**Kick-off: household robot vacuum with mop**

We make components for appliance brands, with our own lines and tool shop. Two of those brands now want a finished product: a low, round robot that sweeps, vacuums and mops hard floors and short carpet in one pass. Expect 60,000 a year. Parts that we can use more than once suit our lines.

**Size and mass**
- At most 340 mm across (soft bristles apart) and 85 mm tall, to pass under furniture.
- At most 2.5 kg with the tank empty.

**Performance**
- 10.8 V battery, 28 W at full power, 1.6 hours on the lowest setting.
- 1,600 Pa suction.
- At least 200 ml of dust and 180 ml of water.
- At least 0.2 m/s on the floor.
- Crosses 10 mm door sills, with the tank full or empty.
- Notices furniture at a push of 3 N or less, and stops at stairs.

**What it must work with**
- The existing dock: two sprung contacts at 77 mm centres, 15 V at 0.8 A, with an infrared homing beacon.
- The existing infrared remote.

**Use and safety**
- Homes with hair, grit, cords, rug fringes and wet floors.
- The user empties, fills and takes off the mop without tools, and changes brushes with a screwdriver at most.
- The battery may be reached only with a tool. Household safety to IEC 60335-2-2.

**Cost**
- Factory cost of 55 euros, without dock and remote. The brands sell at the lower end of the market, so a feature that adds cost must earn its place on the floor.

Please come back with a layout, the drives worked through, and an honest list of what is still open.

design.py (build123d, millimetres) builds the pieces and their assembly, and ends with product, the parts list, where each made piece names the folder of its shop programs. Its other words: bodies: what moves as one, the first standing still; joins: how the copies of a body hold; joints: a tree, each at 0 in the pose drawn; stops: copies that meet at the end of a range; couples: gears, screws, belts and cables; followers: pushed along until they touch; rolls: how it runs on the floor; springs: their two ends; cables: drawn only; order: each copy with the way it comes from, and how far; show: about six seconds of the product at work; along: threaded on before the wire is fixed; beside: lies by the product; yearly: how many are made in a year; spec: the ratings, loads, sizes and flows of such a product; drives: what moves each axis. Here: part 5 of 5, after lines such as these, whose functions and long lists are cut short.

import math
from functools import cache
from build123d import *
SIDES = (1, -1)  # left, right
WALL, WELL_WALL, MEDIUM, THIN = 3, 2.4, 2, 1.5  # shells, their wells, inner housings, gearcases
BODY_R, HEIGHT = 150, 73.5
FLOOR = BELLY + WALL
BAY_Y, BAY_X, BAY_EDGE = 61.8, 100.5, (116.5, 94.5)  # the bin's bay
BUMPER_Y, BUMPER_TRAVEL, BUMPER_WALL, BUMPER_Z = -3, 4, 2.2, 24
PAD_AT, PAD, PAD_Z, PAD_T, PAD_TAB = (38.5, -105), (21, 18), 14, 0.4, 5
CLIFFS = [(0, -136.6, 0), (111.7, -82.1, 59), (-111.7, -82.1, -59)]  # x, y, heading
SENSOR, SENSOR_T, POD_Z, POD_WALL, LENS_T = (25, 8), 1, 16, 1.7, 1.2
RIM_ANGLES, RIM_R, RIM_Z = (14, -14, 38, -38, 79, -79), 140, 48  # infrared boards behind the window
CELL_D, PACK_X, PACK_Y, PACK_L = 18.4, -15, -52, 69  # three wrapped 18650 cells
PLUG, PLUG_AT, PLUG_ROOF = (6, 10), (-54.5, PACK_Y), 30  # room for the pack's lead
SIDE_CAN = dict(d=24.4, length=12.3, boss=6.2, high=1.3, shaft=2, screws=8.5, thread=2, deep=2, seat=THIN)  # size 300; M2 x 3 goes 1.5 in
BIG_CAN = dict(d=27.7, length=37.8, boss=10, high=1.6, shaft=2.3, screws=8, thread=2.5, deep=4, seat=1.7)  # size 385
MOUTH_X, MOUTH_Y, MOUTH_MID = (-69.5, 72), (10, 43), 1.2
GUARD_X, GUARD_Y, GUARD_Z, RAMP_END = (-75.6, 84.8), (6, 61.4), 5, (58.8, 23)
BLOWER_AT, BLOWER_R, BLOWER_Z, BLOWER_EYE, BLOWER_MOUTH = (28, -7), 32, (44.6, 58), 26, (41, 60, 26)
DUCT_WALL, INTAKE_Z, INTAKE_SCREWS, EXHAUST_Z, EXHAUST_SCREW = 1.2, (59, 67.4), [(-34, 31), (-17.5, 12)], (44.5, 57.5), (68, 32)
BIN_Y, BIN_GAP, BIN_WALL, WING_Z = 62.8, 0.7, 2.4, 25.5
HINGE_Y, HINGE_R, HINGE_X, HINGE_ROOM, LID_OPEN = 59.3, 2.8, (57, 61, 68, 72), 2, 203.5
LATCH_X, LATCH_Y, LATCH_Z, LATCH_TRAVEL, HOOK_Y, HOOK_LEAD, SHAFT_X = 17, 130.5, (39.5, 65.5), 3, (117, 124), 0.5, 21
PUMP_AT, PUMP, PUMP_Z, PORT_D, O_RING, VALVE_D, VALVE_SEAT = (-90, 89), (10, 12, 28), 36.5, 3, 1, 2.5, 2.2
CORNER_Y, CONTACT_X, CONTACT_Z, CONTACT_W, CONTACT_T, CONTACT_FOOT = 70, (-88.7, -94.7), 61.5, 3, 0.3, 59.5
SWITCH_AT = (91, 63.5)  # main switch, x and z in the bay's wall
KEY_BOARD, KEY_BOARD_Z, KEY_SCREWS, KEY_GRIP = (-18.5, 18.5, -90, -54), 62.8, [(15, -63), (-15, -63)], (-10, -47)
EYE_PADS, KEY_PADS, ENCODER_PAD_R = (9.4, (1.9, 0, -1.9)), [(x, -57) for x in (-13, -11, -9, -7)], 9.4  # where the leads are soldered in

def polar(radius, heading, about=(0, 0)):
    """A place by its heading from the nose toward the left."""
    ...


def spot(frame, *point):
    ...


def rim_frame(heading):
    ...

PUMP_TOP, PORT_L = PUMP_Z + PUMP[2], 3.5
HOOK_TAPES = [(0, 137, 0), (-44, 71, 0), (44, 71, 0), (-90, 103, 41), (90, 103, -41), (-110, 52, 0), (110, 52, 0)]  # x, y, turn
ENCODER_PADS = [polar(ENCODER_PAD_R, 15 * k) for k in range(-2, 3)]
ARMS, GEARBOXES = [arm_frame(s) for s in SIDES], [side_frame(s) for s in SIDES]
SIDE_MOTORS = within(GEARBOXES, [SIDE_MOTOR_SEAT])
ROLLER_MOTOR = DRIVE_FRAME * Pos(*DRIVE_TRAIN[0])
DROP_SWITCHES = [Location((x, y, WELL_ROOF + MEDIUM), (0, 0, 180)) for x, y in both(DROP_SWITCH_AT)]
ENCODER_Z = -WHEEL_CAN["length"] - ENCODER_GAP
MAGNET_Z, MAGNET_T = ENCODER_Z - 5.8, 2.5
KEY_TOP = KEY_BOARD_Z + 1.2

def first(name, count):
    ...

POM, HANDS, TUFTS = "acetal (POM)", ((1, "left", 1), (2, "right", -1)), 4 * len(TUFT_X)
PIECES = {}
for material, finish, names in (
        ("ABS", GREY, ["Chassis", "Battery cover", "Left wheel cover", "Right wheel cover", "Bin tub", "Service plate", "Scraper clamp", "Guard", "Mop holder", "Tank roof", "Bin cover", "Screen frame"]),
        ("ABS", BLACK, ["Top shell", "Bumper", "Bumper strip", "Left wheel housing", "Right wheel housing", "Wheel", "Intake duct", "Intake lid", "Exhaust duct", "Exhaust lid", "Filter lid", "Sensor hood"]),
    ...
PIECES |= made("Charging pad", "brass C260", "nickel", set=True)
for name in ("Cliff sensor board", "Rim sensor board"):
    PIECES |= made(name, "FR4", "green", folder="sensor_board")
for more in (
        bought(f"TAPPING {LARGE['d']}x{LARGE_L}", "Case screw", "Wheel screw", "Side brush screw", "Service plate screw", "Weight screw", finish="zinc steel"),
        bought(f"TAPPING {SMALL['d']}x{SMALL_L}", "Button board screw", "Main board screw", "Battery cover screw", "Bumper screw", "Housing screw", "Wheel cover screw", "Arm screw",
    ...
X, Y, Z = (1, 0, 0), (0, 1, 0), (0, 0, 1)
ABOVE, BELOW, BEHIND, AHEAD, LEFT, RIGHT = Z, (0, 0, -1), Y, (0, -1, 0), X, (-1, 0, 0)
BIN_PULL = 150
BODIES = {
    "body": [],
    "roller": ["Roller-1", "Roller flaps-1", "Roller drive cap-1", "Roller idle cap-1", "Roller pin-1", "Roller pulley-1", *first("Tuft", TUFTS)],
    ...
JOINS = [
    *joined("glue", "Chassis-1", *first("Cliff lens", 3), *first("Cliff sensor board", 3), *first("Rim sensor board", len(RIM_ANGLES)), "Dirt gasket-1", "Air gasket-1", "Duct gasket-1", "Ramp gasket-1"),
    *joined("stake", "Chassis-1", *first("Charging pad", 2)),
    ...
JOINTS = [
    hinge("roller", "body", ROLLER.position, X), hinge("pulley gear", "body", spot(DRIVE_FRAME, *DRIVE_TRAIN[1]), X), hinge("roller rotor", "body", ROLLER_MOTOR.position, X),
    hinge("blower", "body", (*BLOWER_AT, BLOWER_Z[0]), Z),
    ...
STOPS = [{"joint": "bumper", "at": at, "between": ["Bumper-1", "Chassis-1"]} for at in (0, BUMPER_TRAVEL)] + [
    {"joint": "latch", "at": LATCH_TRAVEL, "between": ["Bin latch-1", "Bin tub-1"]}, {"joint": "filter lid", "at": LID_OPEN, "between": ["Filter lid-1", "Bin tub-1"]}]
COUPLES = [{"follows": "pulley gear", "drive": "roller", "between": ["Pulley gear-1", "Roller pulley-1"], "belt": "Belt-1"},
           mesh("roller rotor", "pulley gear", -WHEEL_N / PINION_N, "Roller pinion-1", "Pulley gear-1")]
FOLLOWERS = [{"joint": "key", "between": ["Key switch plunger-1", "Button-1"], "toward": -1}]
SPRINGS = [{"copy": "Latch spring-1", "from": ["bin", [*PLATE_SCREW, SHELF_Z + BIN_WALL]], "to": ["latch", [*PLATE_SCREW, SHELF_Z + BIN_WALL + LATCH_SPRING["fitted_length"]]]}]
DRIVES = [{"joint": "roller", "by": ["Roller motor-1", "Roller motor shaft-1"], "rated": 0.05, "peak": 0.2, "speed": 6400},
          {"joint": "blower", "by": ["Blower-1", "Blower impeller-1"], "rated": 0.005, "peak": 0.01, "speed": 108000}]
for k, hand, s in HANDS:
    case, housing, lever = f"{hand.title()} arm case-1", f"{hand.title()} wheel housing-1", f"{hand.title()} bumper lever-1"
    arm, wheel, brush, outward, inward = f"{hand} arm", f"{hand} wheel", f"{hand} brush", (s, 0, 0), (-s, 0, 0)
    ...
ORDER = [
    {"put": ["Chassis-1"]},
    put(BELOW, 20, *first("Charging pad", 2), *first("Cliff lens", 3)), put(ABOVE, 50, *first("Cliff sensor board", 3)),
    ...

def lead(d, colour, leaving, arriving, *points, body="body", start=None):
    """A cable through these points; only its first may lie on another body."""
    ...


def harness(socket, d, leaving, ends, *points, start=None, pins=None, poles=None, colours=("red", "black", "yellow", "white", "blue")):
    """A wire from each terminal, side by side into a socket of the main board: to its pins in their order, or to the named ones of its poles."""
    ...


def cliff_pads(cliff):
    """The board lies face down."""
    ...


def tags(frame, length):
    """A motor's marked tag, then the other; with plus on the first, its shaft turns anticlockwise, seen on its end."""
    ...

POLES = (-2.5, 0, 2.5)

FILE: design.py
CABLES = [
    *[lead(1.5, colour, RIGHT, ABOVE, (PACK_X - PACK_L / 2, PACK_Y + y, FLOOR + 2), (PLUG_AT[0], PLUG_AT[1] + y, PLUG_ROOF - 9)) for colour, y in zip(("red", "black", "yellow"), POLES)],
    *harness("battery", 1.5, ABOVE, [(PLUG_AT[0], PLUG_AT[1] + y, PLUG_ROOF - 1) for y in POLES], (-56.5, -52, 42), (-57, -42, 48), (-56, -28, 50), (-48, -24, 56), (-43, -36, 59), pins=(3, 2, 1)),  # with slack to draw the plug out
    *harness("blower", 1.1, (0.7, -0.7, 0), [(*polar(13, a, BLOWER_AT), 38) for a in (54, 48, 42, 36)], (53, -30, 40), (60, -35, 51), (52, -33, 61), (40, -36, 61)),
    *harness("key", 0.8, (0, 1, 0.6), [(*p, KEY_TOP) for p in KEY_PADS], (KEY_GRIP[0], KEY_GRIP[1] - 3, 66), (KEY_GRIP[0], KEY_GRIP[1] + 3, 66),
             (-16, -30, 56), (-21, -26, 40), (-26, -25, 24), (-10, -25, 19), (14, -25, 19), (32, -26, 22), (32, -25, 34), (16, -25, 38), (-4, -25, 38), (-8, -27, 50), (-6, -34, 58.5), (0, -42, 59)),  # 215 long: the top shell stands beside the robot while it is plugged in
    *harness("nose cliff", 0.8, ABOVE, cliff_pads(CLIFFS[0]), (13, -134.5, 37), (19.5, -131.5, 46), (21, -131.5, 56)),
    *harness("roller", 1.3, X, tags(ROLLER_MOTOR, BIG_CAN["length"]), (-20, -14, 56), (-10, -28, 63), (8, -34, 62), (23, -36, 61)),
    *harness("main switch", 1.5, AHEAD, [(SWITCH_AT[0] + s * 3.5, BAY_Y - 8, SWITCH_AT[1]) for s in SIDES], (82, 38, 63), (70, 0, 63), (58, -22, 64), (32, -29, 63.5), (-6, -23, 64), (-22, -28, 62), (-24.5, -37, 59.5), pins=(2, 1)),
    *harness("pump", 1, AHEAD, [(x, BAY_Y - 6, CONTACT_Z) for x in CONTACT_X], (-83, 38, 62), (-66, 0, 63), (-34, -30, 63.5), (-17, -36, 63), (-11.5, -41, 60))]
for k, hand, s in HANDS:
    at = lambda *points: [(s * x, y, z) for x, y, z in points]
    eyes = [[spot(rim_frame(heading), EYE_PADS[0], SENSOR_T / 2, RIM_Z + SENSOR[1] / 2 + z) for z in EYE_PADS[1]] for heading in RIM_ANGLES[k - 1::2]]
    inward = [(*polar(-1, heading), 0.2) for heading in RIM_ANGLES[k - 1::2]]
    CABLES += [
        *harness(f"{hand} wheel", 0.9, (-s, 0, 0), [spot(ARMS[k - 1], x, -y, ENCODER_Z - 1) for x, y in ENCODER_PADS], spot(ARMS[k - 1], 0, ENCODER_PAD_R, MAGNET_Z - 3),
                 *at((65, -56, 50), (63, -64, 57)), start=f"{hand} arm", pins=(1, 3, 5, 4, 2), poles=6),
        *harness(f"{hand} wheel", 0.9, BEHIND, [spot(DROP_SWITCHES[k - 1], x, -5, 2.9) for x in (-5.08, 5.08)], *at((90, -24, 61), (82, -28, 61), (72, -55, 60), (62, -65, 59.5)),
                 pins=(4, 6), poles=6, colours=["green"] * 2),  # common and normally closed
        *harness(f"{hand} brush", 0.9, (s * 0.6, 0, 1), tags(SIDE_MOTORS[k - 1], SIDE_CAN["length"]), *at((66, -93, 56)), pins=(2, 1) if s > 0 else (1, 2)),  # the left is crossed: both sweep inward
        *harness(f"{hand} cliff", 0.8, ABOVE, cliff_pads(CLIFFS[k]), *at((110, -84, 46), (90, -98, 57), (66, -105, 59))),
        *harness(f"{hand} front eye", 0.8, inward[0], eyes[0]),
        *harness(f"{hand} eye", 0.8, inward[1], eyes[1], *at((72, -112, 56), (55, -129, 58.5), (46, -131.5, 59))),
        *harness(f"{hand} flank eye", 0.8, (-s, -0.6, 0.3), eyes[2], *at((131.2, -37, 56), (130.8, -50, 57.5), (124, -66, 59), (100, -77, 59), (68, -83, 59))),
        *harness("dock", 1.1, (0, -0.3, 1), at((PAD_AT[0] + PAD[0] / 2 - 1, PAD_AT[1], PAD_Z + WELL_WALL + PAD_T)), *at((48.5, -113, 24), (45, -124, 30), (32, -130, 33)),
                 *[(12, -134, 33), (-12, -134.5, 34)] * (s > 0), (s - 20, -131.5, 44), (s - 21, -131.5, 56), pins=[k], poles=2, colours=["red" if s > 0 else "black"]),
        lead(0.9, "black" if s > 0 else "red", AHEAD, AHEAD, (PUMP_AT[0] - 1 - s, PUMP_AT[1] - 5, PUMP_TOP - 1), (PUMP_AT[0] - 1 - s, PUMP_AT[1] - 8.5, PUMP_TOP - 1), (-92.5 - s, 76.5, 62.5), (CONTACT_X[s > 0] - 1, CORNER_Y + BIN_WALL + 0.4, CONTACT_FOOT + 2), body="bin")]

product = {
    "name": "Robot vacuum with mop",
    "yearly": 60000,
    "pieces": PIECES, "bodies": BODIES, "joins": JOINS, "joints": JOINTS, "stops": STOPS, "couples": COUPLES, "followers": FOLLOWERS, "springs": SPRINGS, "drives": DRIVES,
    "rolls": {"along": list(AHEAD), "wheels": [["left wheel", "Tyre-1"], ["right wheel", "Tyre-2"], ["castor roller", "Castor roller-1"]]},
    "beside": ["Mop cloth-1", "Mop holder-1", *first("Hook tape", len(HOOK_TAPES))],
    "cables": CABLES, "order": ORDER,
    "show": [{"move": {"button": 0.25}, "seconds": 0.3}, {"move": {"button": 0}, "light": True, "seconds": 0.3},
             {"move": {"roll": 250, "left brush": 720, "right brush": 720, "roller": 1440, "blower": 3600}, "seconds": 2.4, "steady": True},
             {"move": {"bumper": BUMPER_TRAVEL}, "seconds": 0.3}, {"move": {"bumper": 0, "castor": 180, "roll": 150}, "seconds": 0.9},
             {"move": {"latch": LATCH_TRAVEL}, "seconds": 0.3}, {"move": {"bin": BIN_PULL}, "seconds": 0.9}, {"move": {"filter lid": LID_OPEN}, "seconds": 0.8}],
    "spec": {"size": [306, 306, HEIGHT], "grams": 2150, "volts": 10.8, "watts": 28, "run_hours": 1.6,  # on the lowest setting, 17 W; an hour at full power
             "flows": [{"of": "air", "bar": 0.016, "in": [10, MOUTH_Y[1] - 3, GUARD_Z + 1], "out": [135, 48, sum(EXHAUST_Z) / 2], "bore": 18}]},
}
